**Background**

People with a weak or one-sided gait tire quickly, because they can't lift and swing their thighs well. Rehabilitation clinics and home users want a battery-powered hip exoskeleton: a walking aid worn on waist and thighs that drives both hips. It carries no body weight. We expect to sell 400 a year. It is a middle-priced product: cost matters, but after safety and comfort.

We design, assemble and test devices in house. Outside suppliers offer casting, forging, machining, gear cutting, sheet and tube work, plastics moulding, printing, electronics, sewing and finishing.

**Goals**

- Help each hip with up to 12 N m, in the pulses of a stride, which is about 40 N at the thigh.
- Follow the hip at 250 degrees a second.
- Let the wearer walk, climb stairs and sit: 25 degrees back and 95 forward. The leg must also spread 25 degrees outward and 10 inward.
- Run for 2 hours and recharge within 5.
- Announce its state aloud, since the wearer can't look at it.
- Fit waists of 900 to 1100 mm, and thighs of about 500 mm girth with at least 100 mm of adjustment. It must not slide down.

**Constraints**

- Mass 3.2 kg.
- At most 570 mm wide at the hips, to pass a 600 mm door.
- 21.6 V nominal, charged by our 25.2 V, 1 A adapter with its 5.5 x 2.1 plug. No help while that is plugged in.
- With the power off, or after a fault, the legs must move freely.
- One key must stop both hips even if the software hangs or a wire breaks.
- Sweat and light rain must not harm it. Clothing and fingers must be kept out of moving parts.
- The enclosure round the battery is to be UL 94 V-0.
- The waist padding must come off for washing.

# The design

**What a stride asks of the hip**

1. *Loads.* I put the thigh contact 298 mm below the hip axis, so 12 N m gives 12 / 0.298 = 40 N. The help comes in pulses, and I take their r.m.s. over a stride as 5 N m. Two cases size the structure: 40 N forward on one thigh and backward on the other, and a leg that swings into its end stop at 500 degrees a second, twice the speed asked, with the motor still pushing.

**Where the drives go**

2. *One flat drive on each hip axis.* Motors on the back with cables to the hips would be narrower, but an unpowered leg would feel the cables' friction. An in-line motor and gearbox on the axis need about 50 + 40 = 90 mm. The frame is 384 inside and 6 thick, so the 570 limit leaves 87 a side, before lever and bearings. A flat outer-rotor motor with its gears inside the stator needs 57 outside the frame. The width is 2 x 255 = 510.

3. *A low ratio, 9:1, and no brake.* Direct drive would need 12 / 0.19 = 63 A. A 50:1 gear would make the rotor's inertia feel (50/9)² = 31 times as large as at 9:1. One planetary stage with a sun of 12 teeth, three planets of 42 and a fixed ring of 96 gives 1 + 96/12 = 9.
   - Rated: 0.68 x 9 x 0.9 = 5.5 N m, against 5 r.m.s.
   - Peak: 1.8 x 9 x 0.9 = 14.6, taken as 14. Help is limited to 12, and the rest speeds up motor and strut.
   - At 500 degrees a second the rotor turns at 78.5 rad/s and makes 78.5 x 0.19 = 15 V, below the 21.6 V supply.

4. *A free hinge under each drive.* It lies 94 mm below the hip and lets the leg spread. Above the drive it would make drive and cables swing with the leg. The price is that it isn't level with the body's own joint, so the cuff must slide and tilt on the thigh: so far below the joint, a leg spread by 25 degrees has moved out by 94 x sin 25 = 40 mm.

**Holding two opposed torques**

5. *Frame: one band of 6061-T6, 40 x 6.* The thigh forces act 389 mm below it, so its back carries 40 x 0.389 = 15.6 N m of twist: 15,600 / (0.30 x 40 x 6²) = 36 MPa of shear. I estimate 2 degrees of twist a side. Glass-filled nylon of this section has about a tenth of the stiffness and would twist some 20. The pod's screws sit in lugs above and below the band, so no hole weakens the twisted run.

6. *Lever: 7075, 6 thick.* It runs between two bearings, 40 x 52 x 7 outside and 15 x 24 x 5 inside. Windows leave three prongs, which see about 15 MPa of in-plane bending at full help.

7. *Strut: ribbed PA6-GF30 under a bonded lid.* The thigh plate's middle is 46 mm inward of the stem, so the push also twists the stem, which a closed box resists far better than an open channel.

**Gears that survive the end stop**

8. *Buffers before metal.* The controller stops at 30 back and 110 forward. Polyurethane buffers follow, and metal 5 degrees further on. I estimate 4.3 degrees of travel and 46 N m with the motor still pushing. Each planet then carries 46,000 / (3 x 16.2) = 950 N, on a needle bearing rated 1.3 kN. The margin is thin, and a softer buffer would let the lever reach metal. A planet that takes 1.37 times its even share reaches the rating. The real share is to be worked out from the tolerances before release; if it is higher, the planets need larger bearings.

9. *Ring gear held by ears.* The steel ring is pressed into aluminium. A rise of 60 K eases its 63 mm seat by 0.043 of the nominal 0.08, and tolerances can take the rest. Three ears, 0.08 tight in 6 mm notches, lose only 0.004 and carry the torque. Ring and planets are steel; housing, carrier and rotor bell are aluminium for mass.

10. *An open slot, guarded.* The lever needs a slot in the drum. A nylon ring turns with it and keeps cloth away from the stops. A film wall shuts motor and board off from the slot.

**Power that one key can cut**

11. *Six 18650 cells in series:* 6 x 3.6 = 21.6 V, and 21.6 x 3.5 = 76 Wh, so 38 W on average for two hours. A second string would add 6 x 47 = 282 g.

12. *A wired stop.* The power key has a changeover contact, and either side of it clears a latch that feeds both drives. The closed side is a loop, so a broken wire stops them too. The charger holds the same latch clear. Only the function key, with the controller's leave, sets it again. There is no separate emergency button.
   - Cutting the supply isn't enough: with a shorted transistor in its bridge the motor would still brake the leg, and the wearer could fall. So each phase lead needs a cut-off transistor on the driver board, which the model doesn't have yet. Switched off, the diodes in all three point toward the motor, so no current can return. Common relays for 9.5 A are higher than the 8 mm over that board.
   - The three are to open on a bridge fault, or when the drive's supply falls below 16 V. An empty pack still gives 6 x 3 = 18 V, and a leg swung at 500 degrees a second only 15. Both gaps are narrow: 536 degrees a second already make 16, and the pack sags under load, so the threshold must be set from the tolerances of motor and pack. The controller is to try the three each time before it gives help.

13. *Current as torque sensor.* Two phase shunts a side save a torque cell, but friction in the gears goes unmeasured. A thermistor in the winding lowers the current from 80 C and shuts off at 100 C.

14. *Looms.* Six wires run in a flat sleeve along the band's inner face, under a channel cover and the strap anchor, and through a sealed 12 mm bush into each drive. The plugs pass pod window and bush, so a loom can be changed without crimping. The stator stands still, so the phase leads don't flex.

**Keeping it on the body**

15. *Belt and harness.* Two 40 mm straps pull from anchors on the frame to a front buckle that adjusts at both ends. The belt pad is held only by hook-and-loop tape and comes off for washing. A clip-on shoulder harness takes weight off the waist. The cuffs' straps lap on hook-and-loop tape.

**Making 400 a year**

- Drive skins, inner discs, channel covers, shields: moulded PC-ABS. Pod: PC-ABS V0. Struts and their lids: PA6-GF30. Volume pays for simple tools, hardly for die-casting dies.
- Frame: laser-cut, corners rolled, drilled, tapped, powder coated.
- Housings, carriers, levers, bells: milled or turned aluminium.
- Gears: turned; sun and planets hobbed, ring broached; hardened, then ground on bores, journals and the ring's seat.
- Slot guards and cell holders: printed PA12.
- Pads, flat cloth, splash walls and gear seals: steel-rule dies. Straps: hot-cut.
- Circuit boards: etched, placed, varnished against sweat.
- Bought: motor kits, bearings, cells, keys, speaker, buckles, webbing rings, fasteners.

**Putting it together**

1. Fit output bearing, retainer, ring gear, splash wall, stator, standoffs and lead shield to the gear housing.
2. Add planet carrier, sun, planets, cage and seal. Lower the rotor last, on a screw jig, because its magnets pull.
3. Add lever and guard, drive carrier, boards and shell.
4. Bolt the drives to the frame and close the inner discs; fill the pod base and bolt it on.
5. Lay, plug in and seal the looms. Close the covers and fit the anchors.
6. Pin on the struts, then fit belt and harness, and zero both hips.

For service, with the belt pad off, four screws open the pod and two open each drive's cover.

**Check against the brief**

- Help of 12 N m: the peak is met, with 14. The heat of the pulses isn't shown, since 5.5 rated against 5 r.m.s. rests on an assumed stride: r.m.s. and winding are to be measured in the closed drum, and if the thermistor cuts the help, the motor needs a better way out for its heat. Held still, the full help lasts about a minute by estimate, since the motor is rated for 5.5.
- 250 degrees a second: the voltage allows 500; full torque at speed is to be tested.
- Hip range: met, 30 back and 110 forward. Sideways: the hinge folds 94 each way, against 25 and 10, but it isn't shown that the cuff can slide and tilt as far as the 40 mm of item 4 ask. That is to be tried on people; if it binds, the cuff needs a slide and a pivot on the strut.
- Width: met, 510.
- Mass: missed. Frame group 2.7 kg and two legs of 0.48 make about 3.7 kg by estimate. The 0.5 kg too much has no cheap cure: all six cells weigh 0.28, and smaller motors would cost help. Question to the buyer: is 3.7 kg acceptable, and the little that the wider frame below will add?
- Two hours: to be tested against the 38 W budget. Charging takes 3.5 Ah / 1 A = 3.5 h plus the final taper; to be tested.
- Voltage and adapter: met, with six cells and a 5.5 x 2.1 socket.
- Spoken state: a 36 mm speaker is fitted; loudness to be tested.
- Fit: the straps close on waists of 800 to 1240 and thighs of 440 to 570 by estimate; to be tested on people, as is sliding down. The frame has one width, which only the padding adapts, and misses the larger waists: 1100 round is 350 across if circular, and 350 x 1.25 / 1.125 = 389 if a quarter wider than deep, against 384 - 2 x (3.5 + 3 + 10 + 12) = 327 inside cover, tape, belt and hip pad, before the foam yields. They need a second, wider frame, its width and the girth from which it is worn to be found on people, within the 60 that the 570 limit leaves. The model that follows doesn't have this second frame yet, and can't be released without it.
- Free legs: no brake, but missed after a shorted bridge until the cut-off transistors are on the driver board. Drag is to be tested, and so is the cut-off, at full current and with a nearly empty pack.
- Stop key, broken wire and charger lock: wired in; to be tested.
- Sweat, rain, cloth and fingers: to be tested, above all at the open slot.
- V-0 round the battery: the pod is of a V-0 grade, but only 1 mm is left under the grille's dimples; the rating at that thickness is to be tested.
- Washable waist padding: met.
- Cost: not costed; suppliers' prices are to be gathered, and the buyer asked for a target.
- Known weak spot: on the smallest waists the strap anchor's bar yields at about 390 N by estimate. This stays open: the straps' highest pull is to be found, and if it comes near, the bar must be thicker than its 3.2 mm.

design.py (build123d, millimetres) builds the pieces and their assembly, and ends with product, the parts list, where each made piece names the folder of its shop programs. Its other words: bodies: what moves as one, the first standing still; joins: how the copies of a body hold; joints: a tree, each at 0 in the pose drawn; stops: copies that meet at the end of a range; couples: gears, screws, belts and cables; cables: drawn only; order: each copy with the way it comes from, and how far; show: about six seconds of the product at work; stands: false if it is held, hung or bolted down; mounted: what a wall, door or bench holds; yearly: how many are made in a year; spec: the ratings, loads, sizes and flows of such a product; drives: what moves each axis; tools: tool points with their payload; tolerances: datums, sizes and fits that matter, by piece. Part 1 of 4:

FILE: design.py
"""Hip walking-assist exoskeleton: two geared hip drives on a waist frame, a lumbar pod, thigh struts and a harness."""

import functools
import math
from bisect import bisect
from itertools import accumulate

from build123d import *


# ---- Axes. The wearer faces +y, the wearer's right is +x.
HIP_Z = 331  # hip axis above the cuffs' lower edge
LEG_X = 209  # middle plane of each lever
LEVER_L = 94  # hip axis to sideways hinge
HIP_RANGE = (-30, 110)  # back, forward
HIP_OVERRUN = 5  # from the controller's limits, through the buffers, to the metal stops
SPREAD_IN, SPREAD_OUT = 94, 94  # a strut folds until its flank lies on the lever's shoulder
NECK_TURN = 207  # the neck's direction, from plumb over the front
CARRIER_TURN = 180 + sum(HIP_RANGE) / 2  # the middle of the sector that the lever leaves free
WALL, DRAFT, SEAM_PLAY = 2, 1, 0.2  # of the mouldings

# ---- Drive skin. In a drive, z runs outward from the lever's middle plane.
DRUM_R, DRUM_EDGE, DRUM_Z, DRUM_CROWN_R = 62.5, 11, 46, 500
SHELL_Z, SEAM_Z, SLOT_Z = -11, 5.5, -4
SLOT_ENDS = (-58, 133)  # from plumb
SHELL_FLANGE_R = 56.5
PILOT_TURNS, PILOT_W, PILOT_PLAY = (-112.5, -45, 45, 112.5, 180), 10, 0.15  # the shell's fingers round the drive carrier
SHELL_TAB_TURNS, SHELL_TAB = (-112.5, 112.5), (39, 49.5, 7)  # its tabs on the carrier's back: radii and width
CUP_D, CUP_BORE, CUP_GAP = 8.6, 6.2, 0.15  # the cover's cups over the standoffs' screws
PLATEAU_R, PLATEAU_W, PLATEAU_EDGE, PLATEAU_SEAM_Z = 67, 56, 6, 18.5
PANEL, PANEL_Z, PANEL_DEEP = (40, 14), 27.5, 0.4  # sunk oval on the plateau
SCALLOP_FIRST, SCALLOP_PITCH, SCALLOPS, SCALLOP_R, SCALLOP_DEEP, SCALLOP_SKEW = 54, 26, 11, 40, 1.7, 28
NECK_R, NECK_W, NECK_Z, NECK_EDGE = 89, 45, 16, 13
VENT_AT, VENT_COUNT, VENT_PITCH, VENT_D = (72, -0.5), (4, 6), 2.8, 1.3  # in the neck's rear face
KEY_R, KEY_Z, KEY_HOLE = 75, 1.5, 12.2  # hole for a 12 mm panel push button
BAIL_TURN, BAIL_L, BAIL_R, BAIL_BAR, BAIL_T = 95, 70, 70, 4, 6  # strap bail on the drum's front
DISC_R, DISC_Z, DISC_FACE_R, DISC_RIM_Z, DISC_WALL = 59.5, -22.5, 50, -17, 1.5
DISC_PCD, DISC_SCREWS, WELL_D, WELL_FLOOR = 85, 8, 6.3, 2.5
COVER_SCREW_R, COVER_SCREW_TURN, COVER_BOSS_D, COVER_BOSS_Z = 54.8, 68, 7, 21
GUARD_R, GUARD_T, GUARD_Z = 47, 3, (-8.2, 3.2)  # its skirt runs round the drive carrier's rim
GUARD_NOTCHES, GUARD_NOTCH, GUARD_LIP_R = 8, (19, 2.4, 1.5), 0.8  # notch: length, depth and corner
GUARD_PAD, GUARD_SCREWS, GUARD_WELL = (54.5, 22), [(49, -13), (49, 13)], (5.2, 2.7)  # pad: radius and half angle; well: diameter and depth
SHIELD_R, SHIELD_T, SHIELD_POSTS, SHIELD_SLEEVE, SHIELD_PLAY, SHIELD_ARCH, SHIELD_DRAFT = 49, 1.4, (-45, 45, 135), 6.7, 0.3, (16, 4.5), 0.6  # between rotor and leads
SPLASH_T, SPLASH_PLAY, SPLASH_POST_HOLE, SPLASH_NOTCH = 0.5, 0.5, 6.8, 8.2  # wall between the lever's slot and the motor
SEAL_D, SEAL_T, SEAL_GRIP = 71, 1, 0.6  # closes the gear case; so much tight on the cage's diameter

# ---- Planetary stage 9:1
MODULE, SUN_TEETH, PLANET_TEETH, RING_TEETH, PLANETS = 0.6, 12, 42, 96, 3
SHIFT, BACKLASH = 0.35, 0.04
RATIO = 1 + RING_TEETH / SUN_TEETH
PLANET_R = MODULE * (SUN_TEETH + PLANET_TEETH) / 2
END_PLAY = 0.15  # at the shoulders of the two bearings that only carry radial load
BOND_PLAY = 0.02  # of a seat that is slid together with retaining compound
SUN_D, SUN_COLLAR_D, SUN_Z = 6, 8, (7, 12 + END_PLAY, 12.6, 20.7, 29.3)  # journal, collar, teeth, shank
SUN_KEY, SUN_KEY_Z, KEYWAY_W, KEYWAY_FLOOR, KEYWAY_TOP = (2, 8), 25.25, 1.98, 1.8, 4  # DIN 6885 A 2 x 2 x 8: P9 in the shaft, JS9 in the hub
PLANET_Z, PLANET_L, PLANET_FACE, PLANET_HUB_D, PLANET_BORE = 12.6, 8, 6, 11.5, 8  # bore for HK0408
PLANET_HOLES, PLANET_HOLE_D, PLANET_HOLE_R = 8, 3.8, 8
PIN_D, PIN_L, PIN_Z, PIN_LEAD_IN = 4, 23.8, -0.7, 0.3  # needle roller DIN 5402-3, 3.998 to 4.000: an h5 race for the HK0408
PIN_FLOORS, PIN_DRILLED = (PIN_Z - 0.2, PIN_Z + PIN_L + 0.2), 0.5  # blind holes in lever and cage keep the pins from walking
DOWEL_D, DOWEL_FIT = 3, 0.02  # so much tight in the drive carrier, and loose in the gear housing
RING_D, RING_PRESS, RING_Z, RING_L, RING_EAR = 63, 0.08, 13, 7, (33.3, 6, 2)  # ear: radius, width, thickness
EAR_PRESS, FLANK_TOLERANCE = 0.08, 0.015  # the ears are tight in their notches, and stay so when heat eases the ring's seat
EAR_ROOT_R, NOTCH_FLANK_R = 0.8, 32  # where a notch's flanks begin: further in, chamfers clear the ear's roots
RETAINER_T, RETAINER_BORE, SHIM_T = 1, 48.5, 0.5

# ---- Bearings (bore, outside, width) and where they stand
SEAT_PRESS, CUP_PRESS = 0.008, 0.012  # on the diameter: seats of ball bearings (N7, k5), and of drawn cups (N6)
MAIN_BEARING, MAIN_BEARING_Z = (40, 52, 7), 5  # thin section
STUB_BEARING, STUB_BEARING_Z = (15, 24, 5), -8.5  # 6802
SUN_BEARING, SUN_BEARING_Z = (6, 13, 5), 7  # 686
BELL_BEARING, BELL_BEARING_Z = (10, 19, 5), 21.2  # 6800

# ---- Frameless outer-rotor motor, 18 teeth and 20 poles
STATOR_D, STATOR_BORE, STATOR_Z, STACK, COIL_END, SLOTS = 88, 67, 15, 8, 3, 18
ROTOR_D, ROTOR_IRON_T, MAGNET_T, POLES, YOKE_Z = 95, 1.5, 1.5, 20, (14, 29.5)
STATOR_BOND = 0.15  # the pressed ring gear swells the spigot by a third of this, and by most of it beside its ears
SENSOR_MAGNET = (6, 2.5)
THERMISTOR, THERMISTOR_TURN = (3, 6), 110  # bonded in a slot, against both of its coils

# ---- Machined pieces of a drive
HOUSING_Z, HOUSING_BASE, HOUSING_TOP, HOUSING_HUB_R = 4, 5, 23, 35.5
HOUSING_POCKETS, HOUSING_POCKET_D, HOUSING_POCKET_R, HOUSING_POCKET_Z = 24, 6, 31, 10.6
FLANGE_HOLE_R, FLANGE_HOLE_TURNS = 41, (-22, 0, 22)  # of the same drill, between the flange's screws
POST_R, POST_L, POST_TURNS, POST_EAR = 52.5, 25, (45, 135, 225, 315), 8
SHOE_R, SHOE_W, SHOE_HALF = 48, 4, 13.5  # across each arm, over the slot guard: longer than a notch, so that it always lies over a tooth
CARRIER_FLANGE_D, CARRIER_PILOT_D, CARRIER_TOP = 43, 17, 12
CAGE_Z, CAGE_PLATE, CAGE_BOSS = 21.2, (43, 4), (23, 5.8)  # diameter and height of each step
CAGE_POST_D, CAGE_POST_R, CAGE_CSK_D = 6.4, 16.8, 6.8
BELL_WEB_Z, BELL_TOP, BELL_BOSS, BELL_SPOKES, BELL_SPOKE_W, BELL_WINDOW = 27.5, 30.3, (14, 31.8), 6, 5, (11, 44)
CRESCENT_R, BRIDGE_Z, BRIDGE_HUB_R, BRIDGE_SPOKE, BRIDGE_WEB, BRIDGE_STEP = (38.5, 46.5), -3.5, 15, 7, 35, 2
BRIDGE_RIM = (7, 8.5)  # on the far side, and under the crescent
WEB_WINDOW = (16, 36, -7, 7, 3.2)  # between the tongue's screws
CRESCENT_SCREW_TURNS, CRESCENT_DOWEL_TURNS, CRESCENT_SEAT_Z = (-56, -33, -11, 11, 33, 56), (-66, 66), -7.5
# A buffer stops rotor and strut from 500 degrees a second, with the motor still pushing, before the metal is reached and with some 45 N m in the gears.
STOP_PAD, STOP_PAD_X, STOP_PAD_GAP = (14, 8), 27.5, 0.25  # length and side; its middle along the lever, and its gap at the controller's limit
STOP_SEAT_DEEP, STOP_SEAT_PLAY, STOP_SEAT_R, STOP_FLOOR = 1.5, 0.3, 1.6, 3  # it stands in a seat, out of which the gear housing doesn't let it rise
TONGUE_W, TONGUE_TIP, TONGUE_HOLE, TONGUE_SCREWS = 40, 14, 4.5, [(x, y) for x in (21, 32) for y in (-12, 12)]
TONGUE_WINDOW = (18, 55, -5.5, 5.5, 5)
ENCODER_BOARD, ENCODER_SCREWS, ENCODER_PLUG, ENCODER_TURN = (20, 42), [(0, -17), (0, 17)], (5.5, 0), -29  # its lead rises at that angle
DRIVER_BOARD, BOARD_T, DRIVER_Z = 82, 1.6, 34
DRIVER_PLUGS = {"supply": (29, -5), "signal": (35, 10), "encoder": (35, -25), "key": (35, 25), "motor": (0, 28), "thermistor": (-26, 35)}
PLUG_H, PLUG_REACH = 5.2, 18  # of a mated XT30PW or MR30PW, from the socket's middle; the cover leaves 6 over its far end
PHASE_PITCH, LEAD_R = 3.5, 54  # leads rise at that radius, outside rotor and guard

# ---- Lever and sideways hinge
LEVER_T, LEVER_W, LEVER_HUB_R, LEVER_PCD, LEVER_SCREWS, M4_CSK_D = 6, 40, 22, 30, 6, 9
LEVER_WAIST, WAIST_X = 36, (59, 63.5)  # narrower inside the drum, which leaves the buffers their travel within the slot
KNUCKLE_T, KNUCKLE_W, FLARE_X, SHOULDER_GAP = 14, 44, (68, 81), 7.5
PRONG_SLOTS, PRONG_SLOT_W, PRONG_SLOT_Y = ((26, 43), (54, 79)), 11, 8.5
LUG_W, LUG_R, FORK_GAP, LEAD_IN = 22, 6, 25.2, 0.4
WAVE_WASHER = (6.2, 12, 0.2)  # takes up the hinge's end play
HINGE_D, HINGE_PLAY, HINGE_THREAD_L, BUSH_D = 6, 0.03, 6.5, 8  # flanged bush 6 x 8 x 6
FORK_CORE, FORK_HOLE, FORK_PARTING = 5.6, 6.03, 2.5  # the holes as moulded, and reamed in line

# ---- Strut and thigh plate, from the hinge; u runs forward along the plate's middle line
PLATE_R, PLATE_START_Y, PLATE_T, PLATE_Z = 82, 12, 4.4, (-234, -173)
STRUT_X = -0.5
# rear edge (u, z), front edge (u, z), thickness, share of the plate's curvature
STRUT_ROWS = [(-33.8, -8, 9.8, -8, 13.6, 0), (-32.5, -15, 8.5, -15, 12.6, 0), (-29, -23, 5, -23, 11.4, 0), (-27.5, -32, 3.5, -32, 11, 0.1),
              (-27.5, -47, 5, -47, 11, 0.4), (-26, -67, 11, -67, 10.5, 0.8), (-23, -87, 17, -87, 10, 1), (-19, -108, 23, -107, 9.5, 1),
              (-15, -132, 29, -127, 8.8, 1), (-11, -157, 35, -144, 7.2, 1), (-7, -183, 41, -156, 4.6, 1), (0, -210, 48, -164, PLATE_T, 1),
              (16, -231, 56, -169, PLATE_T, 1), (44, -234, 67, -172, PLATE_T, 1), (76, -234, 83, -173, PLATE_T, 1), (110, -234, 110, -173, PLATE_T, 1),
              (140, -234, 140, -173, PLATE_T, 1), (168, -234, 168, -173, PLATE_T, 1)]
STRUT_BEVEL, STRUT_SETBACK = 0.2, 0.2  # share of the thickness; draft of the edges
STRUT_SKIN, STRUT_RIB, STRUT_BAYS, LID_T, LID_RUN, LID_LAND = 2.6, 1.8, 6, 1.6, (0.4, 158), 0.6  # ribbed under a bonded lid
LID_RIM, LID_DRAFT = 1.3, 0.6  # the rim is bonded to the side walls, down to the stem's middle
OUTER_SLOT_U, INNER_SLOT_U, PLATE_BAR, STRAP_SLOT_H = (24, 31), (143, 152), 6, 42
CUFF_W, CUFF_OUT_X, CUFF_IN_X, CUFF_BACK_Y, CUFF_END_X, CUFF_CORNER_R = 66, 228, 65, -63, 149, 57
CUFF_TAPE_W, CUFF_TAPE_T, CUFF_WRAP = 44, 0.7, 80  # the straps lap by 100, so far round the corner, and close on thighs of 440 to 570
LINER_T, LINER_H, LINER_U = 5, 67, (42, 141)

# ---- Waist frame
# The band carries the two drives' opposed torques as twist: 36 MPa of shear under 40 N at each thigh plate. It has no hole between them.
FRAME_X, FRAME_BACK_Y, FRAME_R, FRAME_T, FRAME_H, FRAME_WAIST, FRAME_Z = 198, -164, 85, 6, 40, 35, 422
FRAME_BROW = (-40, 437)  # (y, z) where the top edge turns down to the neck
NECK_LOOM, LOOM_BUSH, LOOM_BUSH_PLAY = (77, 10), (12, 14, 16, 1), 0.3  # bore, shank, flange and its thickness: an XT30 plug passes
MOUNT_X, MOUNT_Z, MOUNT_EDGE, MOUNT_ROOT, CHANNEL_SCREW_X = 22, 26, 6, 4, 34  # lugs above and below the band take these screws
CHANNEL_T, CHANNEL_WEB, CHANNEL_LAND, CHANNEL_Z, CHANNEL_DRAFT = 3.5, 1.1, 2.5, (406, 434), 0.6
CHANNEL_LOBE = [(72, CHANNEL_Z[0]), (72, 387), (30, 387), (30, 402), (46, CHANNEL_Z[1])]  # (x, z), over the pod's window
CHANNEL_TUCK, LOOM_Z = 2, 417  # the cover's other end lies under the strap anchor
LOOM_SECTION, LOOM_BEND, LOOM_TURN, LOOM_DIVE = (7.4, 1.7), 5, 9, 14  # its radii: over an edge, above the pod's window, and down to the neck
SLEEVE_T, SLEEVE_X, LOOM_SEAL_L, LOOM_SHIFT = 0.3, 76, 2.5, 1.5  # the sleeve begins at that x; the loom lies so far off the bush's middle
EYE_Y, EYE_TOP, EYE, EYE_PEG = -51, 457, (12, 33, 2), 4.8  # harness eye: width and length on the wire's middle, wire
EYE_PLAY, EYE_DROP, EYE_DRAIN = 0.5, 1.5, 2.5  # in a pocket of its own, which drains toward the belt

# ---- Strap anchor on the inner face of each end of the frame: (forward, up) from the frame's origin
# Its screws lie where the neck hides them; there is none above the slot, where the frame doesn't reach. Bar and spine carry the strap without it.
ANCHOR_T, ANCHOR_BACK_Y, ANCHOR_SLOT_Y, ANCHOR_SLOT_H = 5, -66, (-35, -30), 44
ANCHOR_BAR, ANCHOR_BAR_T, ANCHOR_ROOT_R = 10, 3.2, 1.5  # the strap's bar: width, thickness, and the radius at its two roots
ANCHOR_SCREWS = [(65.5, -11), (65, 13)]  # along and across the neck
ANCHOR_EDGE = [(-12, -ANCHOR_SLOT_H / 2, 3), (ANCHOR_SLOT_Y[1] + ANCHOR_BAR, -ANCHOR_SLOT_H / 2, 2.5), (ANCHOR_SLOT_Y[1] + ANCHOR_BAR, 27, 5), (-41, 27, 3), (-46, 16, 3),
               (ANCHOR_BACK_Y, 16, 2), (ANCHOR_BACK_Y, -19.5, 2), (-57.5, -19.5, 3), (-50.5, -46, 5), (-10, -46)]
ANCHOR_ROOM = [(-72, -16.8), (-55.5, -16.8, 2), (-49.5, -33.4, 5), (-37.4, -33.4, 5), (-37.4, -24, 3), (-48.5, -4.5, 8), (-60.3, 0.5, 2), (-60.3, 12.8, 1.6), (-72, 12.8)]  # the loom's way, roofed over

# ---- Pod. In the pod, x is the wearer's right, y is up and z points backward from the seam.
POD_Y, POD_Z, POD_LEAN = -182, 445, 3
POD_HALF, POD_UP, POD_DOWN, POD_FULL = 94.5, 128, 95, (2.9, 3.3)
POD_DRAFT, POD_BASE_DEEP, POD_BASE_EDGE = 4.5, 26, 13
POD_COVER_EDGE, POD_SLOPE, POD_COVER_DEEP, POD_CROWN_R, POD_CROWN_Y = 11, 64, 29.5, 600, 16
POD_LIP = 2
POD_WINDOW, POD_DRAIN = (47.5, 69.5, -55.5, -46.5), (14, 2.5, 2)  # a loom's plug passes the window; drain: x, depth and diameter
POD_SCREWS = [(s * x, y) for x, y in ((67.5, 92), (66, -62)) for s in (-1, 1)]
POD_BOSS_D, POD_BOSS_DEEP, POD_WELL_D = 7.5, 12, 8
GRILLE_Y, GRILLE_SLOT, GRILLE_PITCH, GRILLE_COUNT, GRILLE_DIMPLE = -22, (2.8, 1.4), (4.8, 3.1), (8, 9), 1
SPEAKER_D, SPEAKER_Z = 36, 24
POD_RING_R, POD_RING_WIRE, POD_RING_Y = 15.5, 3, 125
RING_NOTCH_W, RING_POST_D, RING_POST_TOP, RING_WASHER = 4.8, 6, 2, (3.2, 9, 0.8)  # the ring hangs on a post inside, under a washer
MAIN_BOARD, MAIN_BOARD_Y, MAIN_BOARD_Z, MAIN_BOARD_HOLES = (106, 64), -40, -7, (96, 54)
CELLS, CELL_D, CELL_L, CELL_PITCH, CELL_Y, CELL_Z = 6, 18.4, 65, 19.6, 15, -12  # 18650
VOLTS = 21.6
HOLDER_L, HOLDER_END, HOLDER_H, HOLDER_SCREW_X, HOLDER_EAR_T, HOLDER_SLOT = 10, 2, 21.5, 65, 3, (4.6, 3.5)
MAIN_PLUGS = {"right loom": (46, 10), "left loom": (-46, 10), "pack": (0, 25), "charger": (0, -26), "speaker": (-22, -26)}
JACK_DEEP, JACK_HOLE = 8, 8.2  # M8 socket under the pod

# ---- Belt and harness
WEB_T, WEB_FOLD_R, HARNESS_W, WAIST_W = 1.5, 2.35, 25, 40  # a fold's radius is on the webbing's middle
TAPE_W, TAPE_T, TAPE_ENDS = 27, 3, (47, -68)  # hook-and-loop that keeps the belt pad in place: x at the back, y at the side
BELT_T, BELT_H, BELT_FRONT_Y, BELT_FRONT_R, BELT_GAP, BELT_END_R = 10, 88, 98, 90, 22, 17
LUMBAR_T, LUMBAR_EDGE = 10, [(0, 75), (40, 73), (69, 67), (95, 56), (117, 43), (138, 28)]  # half height from the middle out
HIP_PAD_T, HIP_PAD_TOP = 12, 18
HIP_PAD_EDGE = [(0, -46), (11, -78), (33, -103), (57, -115), (79, -118), (95, -114), (108, -104), (125, -77), (143, -42)]
BUCKLE_H, BUCKLE_T, BUCKLE_BAR_X, BUCKLE_LOCK = 47, 7, 29, (36.6, 41.6)  # each half has a strap bar, and a lock bar between these x
BUCKLE_BAR_RISE, BUCKLE_SLOPES = 4.1, (40, 14)  # the strap bar above the strap's middle; slopes of tail and strap up to it
ANCHOR_FOLD_R, ANCHOR_CLOSE_R = 2.45, 10  # the strap round its anchor's bar, and where its end turns back on it
WAIST_TAIL_TURN, WAIST_STITCH = 38, 27  # loose tails of 130 run so far round the hips: the belt closes from 800 to 1240
STRAP_RING, CLIP = (35, 12, 5.5, 2.4), (8.6, 20.5, 2)  # on the wire's middle: width, height, corner, wire; width, length, wire
SIDE_TWIST, SIDE_ROLL, SIDE_LEAN, CLIP_TWIST = 19, 3, 14, 40
YOKE_LEAN, YOKE_T, YOKE_S, YOKE_STEM, YOKE_TOP, YOKE_TIP, YOKE_LAP = 7.3, 5, (107, 188, 215, 231), 58, 108, 124, 20
YOKE_PATCH_T, YOKE_PATCH_SAG = 0.5, 4.5  # on the wearer's side the head is lined; its seam sags across the stem
BACK_STRAP_L, LADDER, TAB_L = 155, (32, 34, 13), 22  # ladder buckle: width, length, bar to bar
LADDER_TEETH, LADDER_TOOTH = 6, (4, 2.6)  # on its thumb bar: pitch and diameter
SHOULDER_COURSE = [(-22, 991, 50), (-15, 850, 500), (-21, 697)]  # (y, z, radius) from the shoulder's front down
SHOULDER_BACK_R, SHOULDER_END_R = 50, 14
# along the pad: its inner and outer edge in x
SHOULDER_EDGE = [(0, 1, 50), (20, 2, 52), (60, 8, 59), (90, 15, 66), (115, 22, 75), (135, 31, 84), (155, 45, 99), (180, 70, 124), (205, 98, 152), (230, 122, 175),
                 (255, 139, 190), (285, 152, 203), (320, 161, 212), (365, 166, 217), (430, 167, 218), (505, 165, 216)]
FRONT_STRAP_STEPS, FRONT_STRAP_BOW = [(64, -22.5, 150, -56), (125,)], (120, -16)  # run, bend, radius, skew; where and how far it bows inward


# ---------------------------------------------------------------- helpers
def sin(a):
    return math.sin(math.radians(a))


def cos(a):
    return math.cos(math.radians(a))


def tan(a):
    return math.tan(math.radians(a))


def polar(r, *turns):
    return [(r * cos(a), r * sin(a)) for a in turns]


def spread(count, first=0):
    return [first + 360 * k / count for k in range(count)]


def blend(rows, x):
    """The row at x on curves that pass through the given rows and never overshoot them."""
    k = min(max(bisect([r[0] for r in rows], x) - 1, 0), len(rows) - 2)
    h = rows[k + 1][0] - rows[k][0]
    t, out = (x - rows[k][0]) / h, []
    for i in range(1, len(rows[0])):
        rate = [(b[i] - a[i]) / (b[0] - a[0]) for a, b in zip(rows, rows[1:])]
        slope = [rate[0], *(2 * p * q / (p + q) if p * q > 0 else 0 for p, q in zip(rate, rate[1:])), rate[-1]]
        out.append((1 + 2 * t) * (1 - t) ** 2 * rows[k][i] + t * (1 - t) ** 2 * h * slope[k] + t * t * (3 - 2 * t) * rows[k + 1][i] + t * t * (t - 1) * h * slope[k + 1])
    return out


def outline(corners):
    """A face from corners (x, y) or (x, y, radius)."""
    face = Face(Wire.make_polygon([c[:2] for c in corners]))
    for x, y, radius in (c for c in corners if len(c) > 2 and c[2]):
        face = face.fillet_2d(radius, [face.vertices().sort_by_distance((x, y, 0))[0]])
    return face if face.normal_at().Z > 0 else -face


def turned(profile):
    """A solid of revolution about Z from corners (r, z) or (r, z, radius)."""
    return Solid.revolve(Plane.XZ * outline(profile), 360, Axis.Z)


def pegs(d, z0, z1, at=((0, 0),), draft=0):
    """Pegs or holes along Z: d holds at z0, and the draft narrows them toward z1."""
    bases = [Plane((x, y, z0), x_dir=(1, 0, 0), z_dir=(0, 0, z1 - z0)) for x, y in at]
    long = abs(z1 - z0)
    return [Solid.make_cone(d / 2, d / 2 - long * tan(draft), long, b) if draft else Solid.make_cylinder(d / 2, long, b) for b in bases]


def prism(corners, z0, z1, draft=0):
    """An outline raised from z0 to z1; the draft narrows it toward z1."""
    face, way = Pos(0, 0, z0) * outline(corners), Vector(0, 0, z1 - z0)
    if not draft:
        return Solid.extrude(face, way)
    return Solid.extrude_taper(face if z1 > z0 else -face, way, draft)


def rectangle(x0, x1, y0, y1, radius=0):
    return [(x0, y0, radius), (x1, y0, radius), (x1, y1, radius), (x0, y1, radius)]


def wire_ring(width, height, corner, wire):
    """A closed ring of round wire in the XZ plane, about the origin."""
    with BuildPart() as ring:
        with BuildSketch(Plane.XZ, mode=Mode.PRIVATE) as course:
            RectangleRounded(width, height, corner) if 2 * corner < width else SlotOverall(height, width, rotation=90)
        path = course.sketch.face().outer_wire()
        with BuildSketch(Plane(path @ 0, z_dir=path % 0)):
            Circle(wire / 2)
        sweep(path=path)
    return ring.part


class Band:
    """A flat blank with rolled bends: straps, pads and the frame.

    steps: (straight run, bend angle, radius on the middle, skew of the bend line), and a last (run,).
    edges: a width, or rows (distance along the blank, one edge, the other edge).
    at: where the straight run number `base` begins; x runs along the blank, z through it."""

    def __init__(self, thick, steps, edges, at=Plane.XY, base=0, corners=(0, 0)):
        self.thick, self.base, self.corners = thick, base, corners
        self.runs, self.bends = [], []
        s, place, before = 0, Location(), 0
        for run, angle, radius, skew in [(*step, 0, 0, 0)[:4] for step in steps]:
            self.runs.append(dict(s0=s, s1=s + run, skew0=before, skew1=skew, place=place))
            s, before = s + run, skew
            if angle:
                inner = radius - thick / 2
                k = 0.38 if inner <= thick else 0.43 if inner <= 3 * thick else 0.5
                self.bends.append(dict(s0=s, wide=math.radians(abs(angle)) * (inner + k * thick), angle=angle, radius=radius, k=k, skew=skew, place=place))
                place, s = self.rolled(self.bends[-1], 1), s + self.bends[-1]["wide"] / cos(skew)
        self.length = s
        self.rows = edges(self) if callable(edges) else edges if isinstance(edges, list) else [(0, -edges / 2, edges / 2), (s, -edges / 2, edges / 2)]
        shift = at.location * (self.runs[base]["place"] * Pos(self.runs[base]["s0"], 0, 0)).inverse()
        for zone in self.runs + self.bends:
            zone["place"] = shift * zone["place"]

    def rolled(self, bend, share):
        """Where the blank lies after that share of a bend."""
        centre, skew = Pos(bend["s0"], 0, math.copysign(bend["radius"], bend["angle"])), bend["skew"]
        turn = Location((0, 0, 0), (sin(skew), -cos(skew), 0), bend["angle"] * share)
        return bend["place"] * centre * turn * centre.inverse() * Pos(-bend["wide"] * share * cos(skew), -bend["wide"] * share * sin(skew), 0)

    def across(self, s, skew=0):
        """Both edges of the blank on the line that crosses it at s."""
        ends = [Vector(s, 0)] * 2
        for _ in range(30 if skew else 1):
            ends = [Vector(s - y * tan(skew), y) for y in (blend(self.rows, end.X)[i] for i, end in enumerate(ends))]
        return ends

    def station(self, run, back=0):
        """The place on the blank's middle, that far before the end of a straight run."""
        return self.runs[run]["place"] * Pos(self.runs[run]["s1"] - back, 0, 0)

    def panel(self, k):
        """The flat face of a straight run, with round corners at the blank's ends."""
        run = self.runs[k]
        first, last = self.across(run["s0"], run["skew0"]), self.across(run["s1"], run["skew1"])
        sides = []
        for i in (0, 1):
            points = [first[i], *(self.across(first[i].X + (last[i].X - first[i].X) * j / 16)[i] for j in range(1, 16)), last[i]]
            straight = max(abs(p.Y - first[i].Y - (last[i].Y - first[i].Y) * j / 16) for j, p in enumerate(points)) < 0.02
            sides.append(Edge.make_line(first[i], last[i]) if straight else Edge.make_spline(points))
        face = Face(Wire([sides[0], Edge.make_line(*last), sides[1], Edge.make_line(*first)]))
        for radius, ends, here in zip(self.corners, (first, last), (k == 0, k == len(self.runs) - 1)):
            for end in ends if radius and here else ():
                face = face.fillet_2d(radius, [face.vertices().sort_by_distance(end)[0]])
        return face

    def cuts(self, bend):
        """Both edges on evenly spaced lines across a bend."""
        return [self.across(bend["s0"] + bend["wide"] / cos(bend["skew"]) * j / 24, bend["skew"]) for j in range(25)]

    def solid(self):
        half = Vector(0, 0, self.thick / 2)
        faces = [face for k, run in enumerate(self.runs) for face in (run["place"] * Solid.extrude(Pos(-half) * self.panel(k), half * 2)).faces()]
        for bend in self.bends:
            cuts, way = self.cuts(bend), math.copysign(1, bend["angle"])
            rings = [[(self.rolled(bend, j / 24) * Pos(p)).position for p in (a - half, b - half, b + half, a + half)] for j, (a, b) in enumerate(cuts)]
            if bend["skew"] or any(abs(a.Y - cuts[0][0].Y) + abs(b.Y - cuts[0][1].Y) > 1e-6 for a, b in cuts):
                rims = [Edge.make_spline(list(points), parameters=list(range(25))) for points in zip(*rings)]
                faces += [Face.make_surface_from_curves(rims[i - 1], rims[i]) for i in range(4)] + [Face(Wire.make_polygon(ring)) for ring in rings[::24]]
            else:
                axis = Axis((bend["s0"], 0, way * bend["radius"]), (0, -way, 0)).located(bend["place"])
                faces += Solid.revolve(Face(Wire.make_polygon(rings[0])), abs(bend["angle"]), axis).faces()
        middles = [face.center() for face in faces]
        return Solid(Shell([face for face, middle in zip(faces, middles) if sum((middle - other).length < 1e-3 for other in middles) == 1]))


def course(corners, plane=Plane.XY):
    """Steps and starting place of a band whose middle follows corners (x, y, radius) in a plane."""
    points = [Vector(c[0], c[1]) for c in corners]
    ways = [(b - a).normalized() for a, b in zip(points, points[1:])]
    turns = [math.degrees(math.atan2(a.cross(b).Z, a.dot(b))) for a, b in zip(ways, ways[1:])]
    cut = [0, *(c[2] * tan(abs(t) / 2) for c, t in zip(corners[1:], turns)), 0]
    runs = [(b - a).length - p - q for a, b, p, q in zip(points, points[1:], cut, cut[1:])]
    start = Plane(points[0], x_dir=ways[0], z_dir=ways[0].cross(Vector(0, 0, 1)))
    return [(run, -t, c[2]) for run, t, c in zip(runs, turns, corners[1:])] + [(runs[-1],)], Plane(plane.location * start.location)


def fold(tail):
    """The angle of a fold round a bar whose tail closes on the strap, where it is stitched."""
    return 180 + math.degrees(math.asin((2 * WEB_FOLD_R - WEB_T - 0.1) / tail))


def gear_outline(teeth, shift, tip, root, thinner):
    """Involute teeth of 20 degrees, the first on +x; tip and root in modules from the shifted pitch circle."""
    pitch = MODULE * teeth / 2
    base, outer, inner = pitch * cos(20), pitch + MODULE * (shift + tip), pitch + MODULE * (shift - root)
    involute = lambda r: math.degrees(math.sqrt((r / base) ** 2 - 1) - math.acos(base / r))
    half = lambda r: math.degrees((MODULE * (math.pi / 2 + 2 * shift * tan(20)) - thinner) / 2 / pitch) + involute(pitch) - involute(max(r, base))
    low, edges = max(inner, base), []
    for turn in spread(teeth):
        at = lambda r, side: polar(r, turn + side * half(r))[0]
        for side in (-1, 1):
            edges.append(Edge.make_three_point_arc(at(low, side), at((low + outer) / 2, side), at(outer, side)))
            edges += [Edge.make_line(at(inner, side), at(low, side))] if low > inner else []
        edges += [Edge.make_line(at(outer, -1), at(outer, 1)), Edge.make_line(at(inner, 1), polar(inner, turn + 360 / teeth - half(inner))[0])]
    face = Face(Wire(edges))
    return face if face.normal_at().Z > 0 else -face


# ---------------------------------------------------------------- drive skin; +x points along the neck
CARRIER_IN_NECK = CARRIER_TURN - NECK_TURN
SHELL_SCREWS = polar(COVER_SCREW_R, *(CARRIER_IN_NECK + s * COVER_SCREW_TURN for s in (-1, 1)))
COVER_CUPS = polar(POST_R, *(CARRIER_IN_NECK + turn for turn in POST_TURNS))
NECK_FRONT = Plane((KEY_R, -NECK_W / 2 + (KEY_Z - SHELL_Z) * tan(DRAFT), KEY_Z), x_dir=(1, 0, 0), z_dir=(0, -cos(DRAFT), sin(DRAFT)))


def drum(radius, edge, top, z0):
    """A drafted drum, of that radius at the seam, with a crowned end and a round edge."""
    with BuildPart() as body:
        with BuildSketch(Plane.XZ) as section:
            Polygon((0, z0), (radius + (SEAM_Z - z0) * tan(DRAFT), z0), (radius - (top + 1 - SEAM_Z) * tan(DRAFT), top + 1), (0, top + 1), align=None)
            with Locations((0, top - DRUM_CROWN_R)):
                Circle(DRUM_CROWN_R, mode=Mode.INTERSECT)
            fillet(section.vertices().sort_by_distance((radius, top, 0))[0], edge)
        revolve(axis=Axis.Z)
    return body.part


def plateau_sector(inset, z0, z1):
    half = PLATEAU_W / 2 - inset + (SEAM_Z - z0) * tan(DRAFT)
    return prism([(30, -half - 12), (80, -half + 8), (80, half - 8), (30, half + 12)], z0, z1, DRAFT)


@functools.cache
def drive_body(inset, z0):
    """Drum and plateau, that far inside the skin, from z0 up. The edge stays thicker than the wall, for the scallops."""
    with BuildPart() as body:
        add(drum(PLATEAU_R - inset, PLATEAU_EDGE - inset / 2, DRUM_Z - 0.4 - inset, z0))
        add(plateau_sector(inset, z0 - 1, DRUM_Z + 1), mode=Mode.INTERSECT)
        add(drum(DRUM_R - inset, DRUM_EDGE + inset / 2, DRUM_Z - inset, z0))
    return body.part


def plateau_seam(play, z0):
    """What of the plateau belongs to the shell and not to the cover."""
    half = PLATEAU_W / 2 + 2.5 + play + (SEAM_Z - z0) * tan(2)
    return prism(rectangle(45, 75, -half, half), z0, PLATEAU_SEAM_Z + play, 2)


def neck_body(inset, z0):
    with BuildPart() as neck:
        half = NECK_W / 2 - inset + (SHELL_Z - z0) * tan(DRAFT)
        add(prism(rectangle(50, NECK_R + 1, -half, half), z0, NECK_Z + 1, DRAFT))
        with BuildSketch(Plane.XZ):
            add(outline([(40, z0 - 1), (NECK_R - inset + (SHELL_Z - z0) * tan(2), z0 - 1), (NECK_R - inset - 1, NECK_Z - inset, NECK_EDGE - inset), (40, NECK_Z - inset)]))
        extrude(amount=NECK_W, both=True, mode=Mode.INTERSECT)
        sides = neck.faces().sort_by(Axis.Y)
        fillet([e for f in (sides[0], sides[-1]) for e in f.edges() if e.center().X > 55 and e.center().Z > z0 + 1], 3 - inset)
    return neck.part


def insert_cores(z0, z1, places):
    """Seats of M3 inserts, cored on down to the wall."""
    return pegs(4, z0, z0 + 7, places) + pegs(3.6, z0 + 7, z1, places, 0.6)


def panel_prism(reach):
    with BuildSketch(Plane.YZ.offset(DRUM_R - WALL), mode=Mode.PRIVATE) as panel:
        with Locations((0, PANEL_Z)):
            SlotOverall(*PANEL)
    return Solid.extrude(panel.sketch.face(), (reach, 0, 0))


def vent_pins(reach):
    """From inside the neck's rear wall outward."""
    with BuildSketch(Plane.XZ.offset(WALL + 1 - NECK_W / 2), mode=Mode.PRIVATE) as vents:
        with Locations(VENT_AT):
            with GridLocations(VENT_PITCH, VENT_PITCH, *VENT_COUNT):
                Circle(VENT_D / 2)
    return [Solid.extrude(face, (0, reach, 0)) for face in vents.sketch.faces()]


@functools.cache
def make_right_drive_cover():
    with BuildPart() as cover:
        add(drive_body(0, SEAM_Z))
        edge_centre = Pos(DRUM_R - DRUM_EDGE - 0.5, 0, DRUM_Z - DRUM_EDGE - 2.7)
        for k in range(SCALLOPS):  # slanting thumb scallops round the edge
            place = Rot(0, 0, -SCALLOP_FIRST - k * SCALLOP_PITCH) * edge_centre * Rot(0, -40, 0) * Pos(DRUM_EDGE - SCALLOP_DEEP + SCALLOP_R, 0, 0) * Rot(SCALLOP_SKEW, 0, 0)
            with Locations(place):
                Cylinder(SCALLOP_R, 34, mode=Mode.SUBTRACT)
        add(drive_body(WALL, SEAM_Z - 1), mode=Mode.SUBTRACT)
        add(plateau_seam(SEAM_PLAY, SEAM_Z - 1), mode=Mode.SUBTRACT)
        add(panel_prism(10).cut(*pegs(2 * (PLATEAU_R - PANEL_DEEP), SEAM_Z, DRUM_Z, draft=DRAFT)), mode=Mode.SUBTRACT)
        with BuildPart():  # bosses for the inserts, tied to the wall, and cups that lead a knock into the four standoffs
            add(pegs(COVER_BOSS_D, COVER_BOSS_Z, DRUM_Z, SHELL_SCREWS, -0.6))
            add(pegs(CUP_D, DRIVER_Z + BOARD_T + CUP_GAP, DRUM_Z, COVER_CUPS, -0.6))
            add(pegs(CUP_BORE, DRIVER_Z + BOARD_T, DRUM_Z + 1, COVER_CUPS, 0.6), mode=Mode.SUBTRACT)
            for x, y in SHELL_SCREWS:
                add(Rot(0, 0, math.degrees(math.atan2(y, x))) * prism(rectangle(COVER_SCREW_R, DRUM_R, -0.6, 0.6), COVER_BOSS_Z + 0.5, DRUM_Z, -0.5))
            add(insert_cores(COVER_BOSS_Z, DRUM_Z + 1, SHELL_SCREWS), mode=Mode.SUBTRACT)
            add(drive_body(WALL - 0.4, SEAM_Z - 1), mode=Mode.INTERSECT)
    return cover.part


def make_left_drive_cover():
    with BuildPart() as cover:
        add(mirror(make_right_drive_cover(), Plane.XZ, mode=Mode.PRIVATE))
    return cover.part


@functools.cache
def make_right_drive_shell():
    with BuildPart() as shell:
        add(drive_body(0, SHELL_Z))
        add(prism(rectangle(-80, 80, -80, 80), SHELL_Z - 1, SEAM_Z).fuse(plateau_seam(0, SEAM_Z - 1)), mode=Mode.INTERSECT)
        add(neck_body(0, SHELL_Z))
        with BuildPart():  # strap bail
            with BuildSketch(Plane.XY.offset(SHELL_Z).rotated((0, 0, BAIL_TURN - NECK_TURN))):
                add(outline(rectangle(20, BAIL_R, -BAIL_L / 2, BAIL_L / 2, 12)))
                add(outline(rectangle(20 + BAIL_BAR, BAIL_R - BAIL_BAR, BAIL_BAR - BAIL_L / 2, BAIL_L / 2 - BAIL_BAR, 12 - BAIL_BAR)), mode=Mode.SUBTRACT)
            bail = extrude(amount=BAIL_T / 2, both=True)
            fillet(bail.edges().group_by(Axis.Z)[0] + bail.edges().group_by(Axis.Z)[-1], 1.7)
            add(pegs(2 * DISC_R + 1.4, SHELL_Z - 4, SHELL_Z + 4), mode=Mode.SUBTRACT)
        add(pegs(2 * (DRUM_R - WALL) + 0.6, PLATEAU_SEAM_Z + 1, SHELL_Z + 2, draft=DRAFT) + pegs(2 * SHELL_FLANGE_R, SHELL_Z - 1, SHELL_Z + 3), mode=Mode.SUBTRACT)
        with BuildPart(mode=Mode.SUBTRACT):  # the plateau is hollow too
            add(pegs(2 * (PLATEAU_R - WALL), PLATEAU_SEAM_Z + 1, SHELL_Z + 2, draft=DRAFT))
            add(prism(rectangle(45, 75, 3 - PLATEAU_W / 2, PLATEAU_W / 2 - 3), PLATEAU_SEAM_Z + 1, SHELL_Z + 2, DRAFT), mode=Mode.INTERSECT)
        add(neck_body(WALL, SHELL_Z - 1), mode=Mode.SUBTRACT)
        first, last = (a - NECK_TURN for a in SLOT_ENDS)  # the lever's slot
        add(prism(polar(30, first) + polar(95, first, first + 60, last - 60, last) + polar(30, last), SLOT_Z, SEAM_Z + 1, -DRAFT), mode=Mode.SUBTRACT)
        add(pegs(COVER_BOSS_D + 0.4, SHELL_Z, COVER_BOSS_Z, SHELL_SCREWS, 0.5))  # tubes for the cover's screws
        for x, y in SHELL_SCREWS:  # their ribs centre the cover
            turn = Rot(0, 0, math.degrees(math.atan2(y, x)))
            add(turn * prism(rectangle(COVER_SCREW_R, DRUM_R - 1, -0.9, 0.9), SHELL_Z + 1, SEAM_Z - 0.2, 0.5))
            add(turn * prism(rectangle(COVER_SCREW_R, DRUM_R - WALL - 0.15, -0.7, 0.7), SEAM_Z - 0.2, SEAM_Z + 6, 1.2))
        add(pegs(3.7, SHELL_Z, SEAM_Z, SHELL_SCREWS, 0.5) + pegs(3.7, COVER_BOSS_Z, SEAM_Z, SHELL_SCREWS, 0.5), mode=Mode.SUBTRACT)
        with BuildSketch(Plane.XY.offset(SHELL_Z)):  # fingers pilot it on the drive carrier's rim
            for turn in PILOT_TURNS:
                add(Rot(0, 0, CARRIER_IN_NECK + turn) * outline(rectangle(DISC_PCD / 2, SHELL_FLANGE_R + 1, -PILOT_W / 2, PILOT_W / 2)))
            Circle(CRESCENT_R[1] + PILOT_PLAY, mode=Mode.SUBTRACT)
        extrude(amount=WALL)
        with BuildSketch(Plane.XY.offset(SHELL_Z)):  # two of them are screwed to its back
            for turn in SHELL_TAB_TURNS:
                add(Rot(0, 0, CARRIER_IN_NECK + turn) * outline(rectangle(*SHELL_TAB[:2], -SHELL_TAB[2] / 2, SHELL_TAB[2] / 2, 2)))
                with Locations(*polar(DISC_PCD / 2, CARRIER_IN_NECK + turn)):
                    Circle(1.45, mode=Mode.SUBTRACT)
        extrude(amount=-WALL)
        with Locations((KEY_R, -NECK_W / 2, KEY_Z)):
            Cylinder(KEY_HOLE / 2, 8, rotation=(90, 0, 0), mode=Mode.SUBTRACT)
        add(vent_pins(2 * WALL), mode=Mode.SUBTRACT)
    return shell.part


def make_left_drive_shell():
    with BuildPart() as shell:
        add(mirror(make_right_drive_shell(), Plane.XZ, mode=Mode.PRIVATE))
    return shell.part


DISC_WELLS = polar(DISC_PCD / 2, *spread(DISC_SCREWS))
COVER_WELLS = polar(COVER_SCREW_R, -COVER_SCREW_TURN, COVER_SCREW_TURN)


def disc_body(inset, top):
    rim = DISC_R - inset
    return turned([(0, DISC_Z + inset), (DISC_FACE_R - inset / 4, DISC_Z + inset, 8 - inset), (rim - 0.2, DISC_RIM_Z - 1 + inset * 0.6, 4 - inset), (rim + (top - SHELL_Z) * tan(1.5), top), (0, top)])


def tongue_notch():
    return prism(rectangle(50, 64, -TONGUE_W / 2 - 1.2, TONGUE_W / 2 + 1.2), SHELL_Z + 1, SHELL_Z - FRAME_T - 0.5, 2)


def make_inner_disc():
    with BuildPart() as disc:
        add(disc_body(0, SHELL_Z))
        add(disc_body(DISC_WALL, SHELL_Z + 1), mode=Mode.SUBTRACT)
        with BuildPart():  # screw wells
            add(pegs(WELL_D + 2.8, SHELL_Z, DISC_Z, DISC_WELLS, -DRAFT) + pegs(WELL_D + 2.4, SHELL_Z, DISC_Z, COVER_WELLS, -DRAFT))
            add(disc_body(0.4, SHELL_Z + 1), mode=Mode.INTERSECT)
        add(pegs(WELL_D, SHELL_Z - WELL_FLOOR, DISC_Z - 1, DISC_WELLS + COVER_WELLS, -DRAFT), mode=Mode.SUBTRACT)
        add(pegs(3.4, SHELL_Z - WELL_FLOOR - 1, SHELL_Z + 1, DISC_WELLS + COVER_WELLS), mode=Mode.SUBTRACT)
        add(tongue_notch(), mode=Mode.SUBTRACT)
    return disc.part


def make_slot_guard():
    """A closed ring that turns with the lever behind the slot, and keeps cloth and wires out of the stops; +x points along the lever.
    The drive carrier's rim guides it, between the shell's fingers and the gear housing's shoes."""
    (low, high), (long, deep, corner), (pad_r, half) = GUARD_Z, GUARD_NOTCH, GUARD_PAD
    side = [(long / 2 + 2, high + 1), (long / 2 + 2, high), (long / 2, high, GUARD_LIP_R), (long / 2, high - deep, corner)]
    with BuildPart() as guard:
        add(turned([(GUARD_R + 0.6, low), (GUARD_R + GUARD_T, low), (GUARD_R + GUARD_T, high), (GUARD_R, high), (GUARD_R, low + 0.6)]))
        add(prism(rectangle(0, 60, -LEVER_WAIST / 2 - 0.4, LEVER_WAIST / 2 + 0.4), -LEVER_T / 2, high + 1), mode=Mode.SUBTRACT)
        for turn in spread(GUARD_NOTCHES)[1:]:
            with BuildSketch(Plane.YZ.rotated((0, 0, turn)).offset(GUARD_R - 3)):
                add(outline(side + [(-x, *rest) for x, *rest in side[::-1]]))
            extrude(amount=GUARD_T + 4, mode=Mode.SUBTRACT)
        with BuildSketch(Plane.XZ.rotated((0, 0, -half))):  # the pad that lies on the lever
            add(outline(rectangle(GUARD_R + 1, pad_r, low, -LEVER_T / 2)))
        revolve(axis=Axis.Z, revolution_arc=2 * half)
        add(pegs(2.9, low, 0, GUARD_SCREWS) + pegs(GUARD_WELL[0], low, low + GUARD_WELL[1], GUARD_SCREWS), mode=Mode.SUBTRACT)
    return guard.part


# ---------------------------------------------------------------- lever, hinge, strut
LEVER_HOLES = polar(LEVER_PCD / 2, *spread(LEVER_SCREWS, 30))
PLANET_PINS, PIN_HOLE = polar(PLANET_R, *spread(PLANETS)), PIN_D + BOND_PLAY
SHOULDER_X = LEVER_L - SHOULDER_GAP
LEVER_SIDE = [(FLARE_X[0], LEVER_T / 2), (FLARE_X[1], KNUCKLE_T / 2), (SHOULDER_X, KNUCKLE_T / 2)]


def pin_lead_ins(face, way):
    return pegs(PIN_HOLE + 2 * PIN_LEAD_IN, face, face + way * 2 * PIN_LEAD_IN, PLANET_PINS, 45)


def pin_holes(face, floor):
    """Blind holes for the planet pins: reamed to that floor, and drilled a little further."""
    way = math.copysign(1, floor - face)
    return pegs(PIN_HOLE, face, floor, PLANET_PINS) + pegs(PIN_D - 0.2, floor, floor + way * PIN_DRILLED, PLANET_PINS) + pin_lead_ins(face, way)

def lever_plan():
    with BuildSketch() as plan:
        Circle(LEVER_HUB_R)
        half = [(0, LEVER_WAIST / 2), (WAIST_X[0], LEVER_WAIST / 2, 6), (WAIST_X[1], LEVER_W / 2, 6), (FLARE_X[0], LEVER_W / 2, 30), (FLARE_X[1], KNUCKLE_W / 2),
                (SHOULDER_X, KNUCKLE_W / 2), (SHOULDER_X, LUG_W / 2, 1.6), (LEVER_L + LUG_R, LUG_W / 2)]
        add(outline([(x, -y, *r) for x, y, *r in half] + half[::-1]))
        fillet([v for v in plan.vertices() if 1 < v.X < LEVER_HUB_R and abs(v.Y) > 1], 10)
    return plan.sketch.face()


def lever_windows():
    """Two rows of windows leave three prongs."""
    with BuildSketch() as windows:
        for x0, x1 in PRONG_SLOTS:
            with Locations(*[((x0 + x1) / 2, s * PRONG_SLOT_Y) for s in (-1, 1)]):
                SlotOverall(x1 - x0, PRONG_SLOT_W)
    return windows.sketch.faces()


def make_lever():
    """+x points down the lever."""
    with BuildPart() as lever:
        extrude(lever_plan(), amount=KNUCKLE_T / 2, both=True)
        with BuildSketch(Plane.XZ):
            half = [(-LEVER_HUB_R - 1, LEVER_T / 2), *LEVER_SIDE, (SHOULDER_X, LUG_R), (LEVER_L, LUG_R)]
            add(outline([(x, -z) for x, z in half] + half[::-1]))
            with Locations((LEVER_L, 0)):
                Circle(LUG_R)
        extrude(amount=KNUCKLE_W, both=True, mode=Mode.INTERSECT)
        extrude(lever_windows(), amount=KNUCKLE_T, both=True, mode=Mode.SUBTRACT)
        r = CARRIER_PILOT_D / 2
        add(turned([(0, -4), (r, -4), (r, LEVER_T / 2 - LEAD_IN), (r + LEAD_IN, LEVER_T / 2), (0, LEVER_T / 2)]), mode=Mode.SUBTRACT)
        add(pin_holes(LEVER_T / 2, PIN_FLOORS[0]) + pegs(2.5, -4, 4, GUARD_SCREWS), mode=Mode.SUBTRACT)
        with Locations(Plane((0, 0, -LEVER_T / 2), x_dir=(1, 0, 0), z_dir=(0, 0, -1))):
            with Locations(*LEVER_HOLES):
                CounterSinkHole(2.25, M4_CSK_D / 2, LEVER_T + 1, 90)
        with Locations((LEVER_L, 0, 0)):
            Cylinder(BUSH_D / 2, KNUCKLE_W, rotation=(90, 0, 0), mode=Mode.SUBTRACT)
    return lever.part


def make_hinge_pin():
    with BuildPart() as pin:
        Cylinder((HINGE_D - HINGE_PLAY) / 2, KNUCKLE_W)
        chamfer(pin.edges().filter_by(GeomType.CIRCLE), 0.3)
        Hole(3.3 / 2)  # drilled through
        for s in (-1, 1):  # M4 at both ends
            add(pegs(4, s * KNUCKLE_W / 2, s * (KNUCKLE_W / 2 - HINGE_THREAD_L)), mode=Mode.SUBTRACT)
    return pin.part


def on_plate(u, out=0, z=0, curl=1):
    """The point u along the thigh plate's middle line and that far outside it, from the hinge."""
    if u <= 0 or curl < 1e-3:
        return Vector(STRUT_X + out, PLATE_START_Y + u, z)
    radius = PLATE_R / curl
    return Vector(STRUT_X - radius + (radius + out) * math.cos(u / radius), PLATE_START_Y + (radius + out) * math.sin(u / radius), z)


def plate_face(u):
    """The plane that touches the plate's middle at u: x forward along it, y up, z outward."""
    return Plane(on_plate(u, 0, sum(PLATE_Z) / 2), x_dir=on_plate(u + 0.01) - on_plate(u - 0.01), z_dir=on_plate(u, 1) - on_plate(u))


STRUT_RUNS = [0, *accumulate((math.dist(a[:2], b[:2]) + math.dist(a[2:4], b[2:4])) / 2 for a, b in zip(STRUT_ROWS, STRUT_ROWS[1:]))]


def on_strut(run, across, out=0, edge=0, deep=0):
    """A point of the strut: that far down its middle, that share of the way from the rear edge to the front one, the edges
    drawn in by `edge` past the bevel; out is a share of the thickness from the middle, and deep a distance inward from there."""
    u0, z0, u1, z1, thick, curl = blend([(s, *row) for s, row in zip(STRUT_RUNS, STRUT_ROWS)], run)
    margin = (STRUT_BEVEL * thick * (abs(out) > 0.3) + edge) / math.hypot(u1 - u0, z1 - z0)
    share = margin + (1 - 2 * margin) * across
    return on_plate(u0 + (u1 - u0) * share, out * thick - deep, z0 + (z1 - z0) * share, curl)


def even_spline(points):
    """Through evenly spaced points; lofts of such curves stay light."""
    return Edge.make_spline(points, parameters=list(range(len(points))))


def strut_section(run):
    """A slab with bevelled edges."""
    outer, inner = ([on_strut(run, k / 6, out) for k in range(7)] for out in (0.5, -0.5))
    front = [outer[-1], on_strut(run, 1, 0.24), on_strut(run, 1, -0.24, STRUT_SETBACK), inner[-1]]
    rear = [inner[0], on_strut(run, 0, -0.24, STRUT_SETBACK), on_strut(run, 0, 0.24), outer[0]]
    lines = lambda points: [Edge.make_line(a, b) for a, b in zip(points, points[1:])]
    return Wire([even_spline(outer), *lines(front), even_spline(inner[::-1]), *lines(rear)])


def strut_layer(outer, inner):
    """A layer along the stem between two surfaces (out, deep), wider than the stem."""
    sections = []
    for run in [LID_RUN[0] - 2.5 + (LID_RUN[1] - LID_RUN[0] + 10) * k / 24 for k in range(25)]:
        a, b = ([on_strut(run, k / 6, out, -5, deep) for k in range(7)] for out, deep in (outer, inner))
        sections.append(Wire([even_spline(a), Edge.make_line(a[-1], b[-1]), even_spline(b[::-1]), Edge.make_line(b[0], a[0])]))
    return Solid.make_loft(sections)


def lid_edges(count, edge, ends=0):
    """Points (y, z) down the rear and the front edge of the stem's inner face."""
    runs = [LID_RUN[0] + ends + (LID_RUN[1] - LID_RUN[0] - 2 * ends) * k / count for k in range(count + 1)]
    return [[tuple(on_strut(run, across, -0.5, edge))[1:] for run in runs] for across in (0, 1)]


def lid_prism(play, draft=LID_DRAFT):
    """The lid's outline, that far inside its rebate; the draft narrows it into the stem."""
    sections = []
    for x in (-40, 20):
        inset = play + (x + KNUCKLE_T / 2) * tan(draft)
        rear, front = ([Vector(x, y, z) for y, z in points] for points in lid_edges(24, LID_LAND + inset, inset))
        sections.append(Wire([even_spline(rear), Edge.make_line(rear[-1], front[-1]), even_spline(front[::-1]), Edge.make_line(front[0], rear[0])]))
    return Solid.make_loft(sections, ruled=True)


def lid_tray(play, more):
    """The lid with its rim, or, with a play of 0 and a little more depth, the room for it."""
    hollow = strut_layer((0.5, 0), (-0.5, -LID_T - more)) & lid_prism(2 * SEAM_PLAY + LID_RIM - play, -LID_DRAFT)
    return (strut_layer((0, -more), (-0.5, 3 * bool(more))) & lid_prism(play)) - hollow


@functools.cache
def strut_hollows():
    """The lid's rebate, and the bays between the stem's zigzag ribs."""
    rear, front = lid_edges(4 * STRUT_BAYS + 4, LID_LAND)
    plans, bays, rear, front = [rear[:3] + front[2::-1]], [], rear[::2], front[::2]
    for k in range(1, 2 * STRUT_BAYS, 2):
        left, right = (rear, front) if k % 4 == 1 else (front, rear)
        plans += [[*left[k:k + 3], right[k]], [*right[k:k + 3], left[k + 2]]]
    for corners in plans:
        bay = Face(outline(corners).outer_wire().offset_2d(-STRUT_RIB / 2, Kind.INTERSECTION))
        bays.append(Plane.YZ.offset(-16) * prism([tuple(edge @ 0)[:2] for edge in bay.outer_wire().order_edges()], 0, 22, 0.6))
    return [lid_tray(0, 0.03), *(strut_layer((0.5, STRUT_SKIN), (-0.5, 2)) & Compound(bays)).solids()]


EAR_Y = (FORK_GAP + KNUCKLE_W) / 4
INNER_SLOT_AT = Plane(on_plate(INNER_SLOT_U[1], 0, sum(PLATE_Z) / 2), x_dir=(-1, 0, 0), z_dir=(0, 1, 0))


@functools.cache
def strut_moulding():
    with BuildPart() as strut:
        add(Solid.make_loft([strut_section(STRUT_RUNS[-1] * k / 40) for k in range(41)]))
        with BuildSketch(Plane.XZ):  # the fork's round ears turn freely under the lever's shoulder
            half, flank = KNUCKLE_T / 2, -SHOULDER_GAP - 1
            add(outline([(2 - half, flank - 4), (half - 2, flank - 4), (half, flank), (half, 0), (-half, 0), (-half, flank)]))
            Circle(half)
        extrude(amount=KNUCKLE_W / 2, both=True)
        with BuildSketch(Plane.XZ):  # the gap's floor has draft both ways from the parting
            floor = -LUG_R - 0.7
            add(outline([(FORK_PARTING - 12, floor - 12 * tan(DRAFT)), (FORK_PARTING, floor), (FORK_PARTING + 12, floor - 12 * tan(DRAFT)), (10, 10), (-10, 10)]))
        extrude(amount=FORK_GAP / 2, both=True, mode=Mode.SUBTRACT)
        Cylinder(FORK_CORE / 2, KNUCKLE_W + 2, rotation=(90, 0, 0), mode=Mode.SUBTRACT)
        add(strut_hollows(), mode=Mode.SUBTRACT)
        for y in (-EAR_Y, EAR_Y):  # a core in each ear's root, from the inner side
            add(Plane.YZ * pegs(2, -KNUCKLE_T / 2 - 0.5, 2, [(y, -6.2)], 0.6)[0], mode=Mode.SUBTRACT)
        with BuildSketch(Plane.YZ.shift_origin((0, *tuple(on_plate(sum(OUTER_SLOT_U) / 2, 0, sum(PLATE_Z) / 2))[1:]))):
            RectangleRounded(OUTER_SLOT_U[1] - OUTER_SLOT_U[0], STRAP_SLOT_H + 2, 1.5)
        extrude(amount=15, both=True, mode=Mode.SUBTRACT)
        with BuildSketch(INNER_SLOT_AT):  # the inner slot, the notch behind its bar, and two round ears
            wide, tip, high = INNER_SLOT_U[1] - INNER_SLOT_U[0], STRUT_ROWS[-1][0] - INNER_SLOT_U[1] - 2, (PLATE_Z[1] - PLATE_Z[0]) / 2
            add(outline([(0, -STRAP_SLOT_H / 2), (0, STRAP_SLOT_H / 2), (4 - wide, STRAP_SLOT_H / 2, 2), (-wide - 1.5, 0, 55), (4 - wide, -STRAP_SLOT_H / 2, 2)]))
            Rectangle(40, 2 * high + 10, align=(Align.MIN, Align.CENTER))
            Rectangle(PLATE_BAR, STRAP_SLOT_H + 1, align=(Align.MIN, Align.CENTER), mode=Mode.SUBTRACT)
            for s in (-1, 1):
                add(outline([(0, s * STRAP_SLOT_H / 2), (tip - 3, s * STRAP_SLOT_H / 2, 3), (tip - 0.5, s * (high - 4), 3), (tip - 10, s * (high + 1)), (0, s * (high + 1))]), mode=Mode.SUBTRACT)
        extrude(amount=15, both=True, mode=Mode.SUBTRACT)
    return strut.part


def make_right_strut():
    with BuildPart() as strut:
        add(strut_moulding())
        Cylinder(FORK_HOLE / 2, KNUCKLE_W + 2, rotation=(90, 0, 0), mode=Mode.SUBTRACT)
    return strut.part


def make_left_strut():
    with BuildPart() as strut:
        add(mirror(make_right_strut(), Plane.YZ, mode=Mode.PRIVATE))
    return strut.part


@functools.cache
def make_right_strut_lid():
    with BuildPart() as lid:
        add(lid_tray(SEAM_PLAY, 0))
    return lid.part


def make_left_strut_lid():
    with BuildPart() as lid:
        add(mirror(make_right_strut_lid(), Plane.YZ, mode=Mode.PRIVATE))
    return lid.part
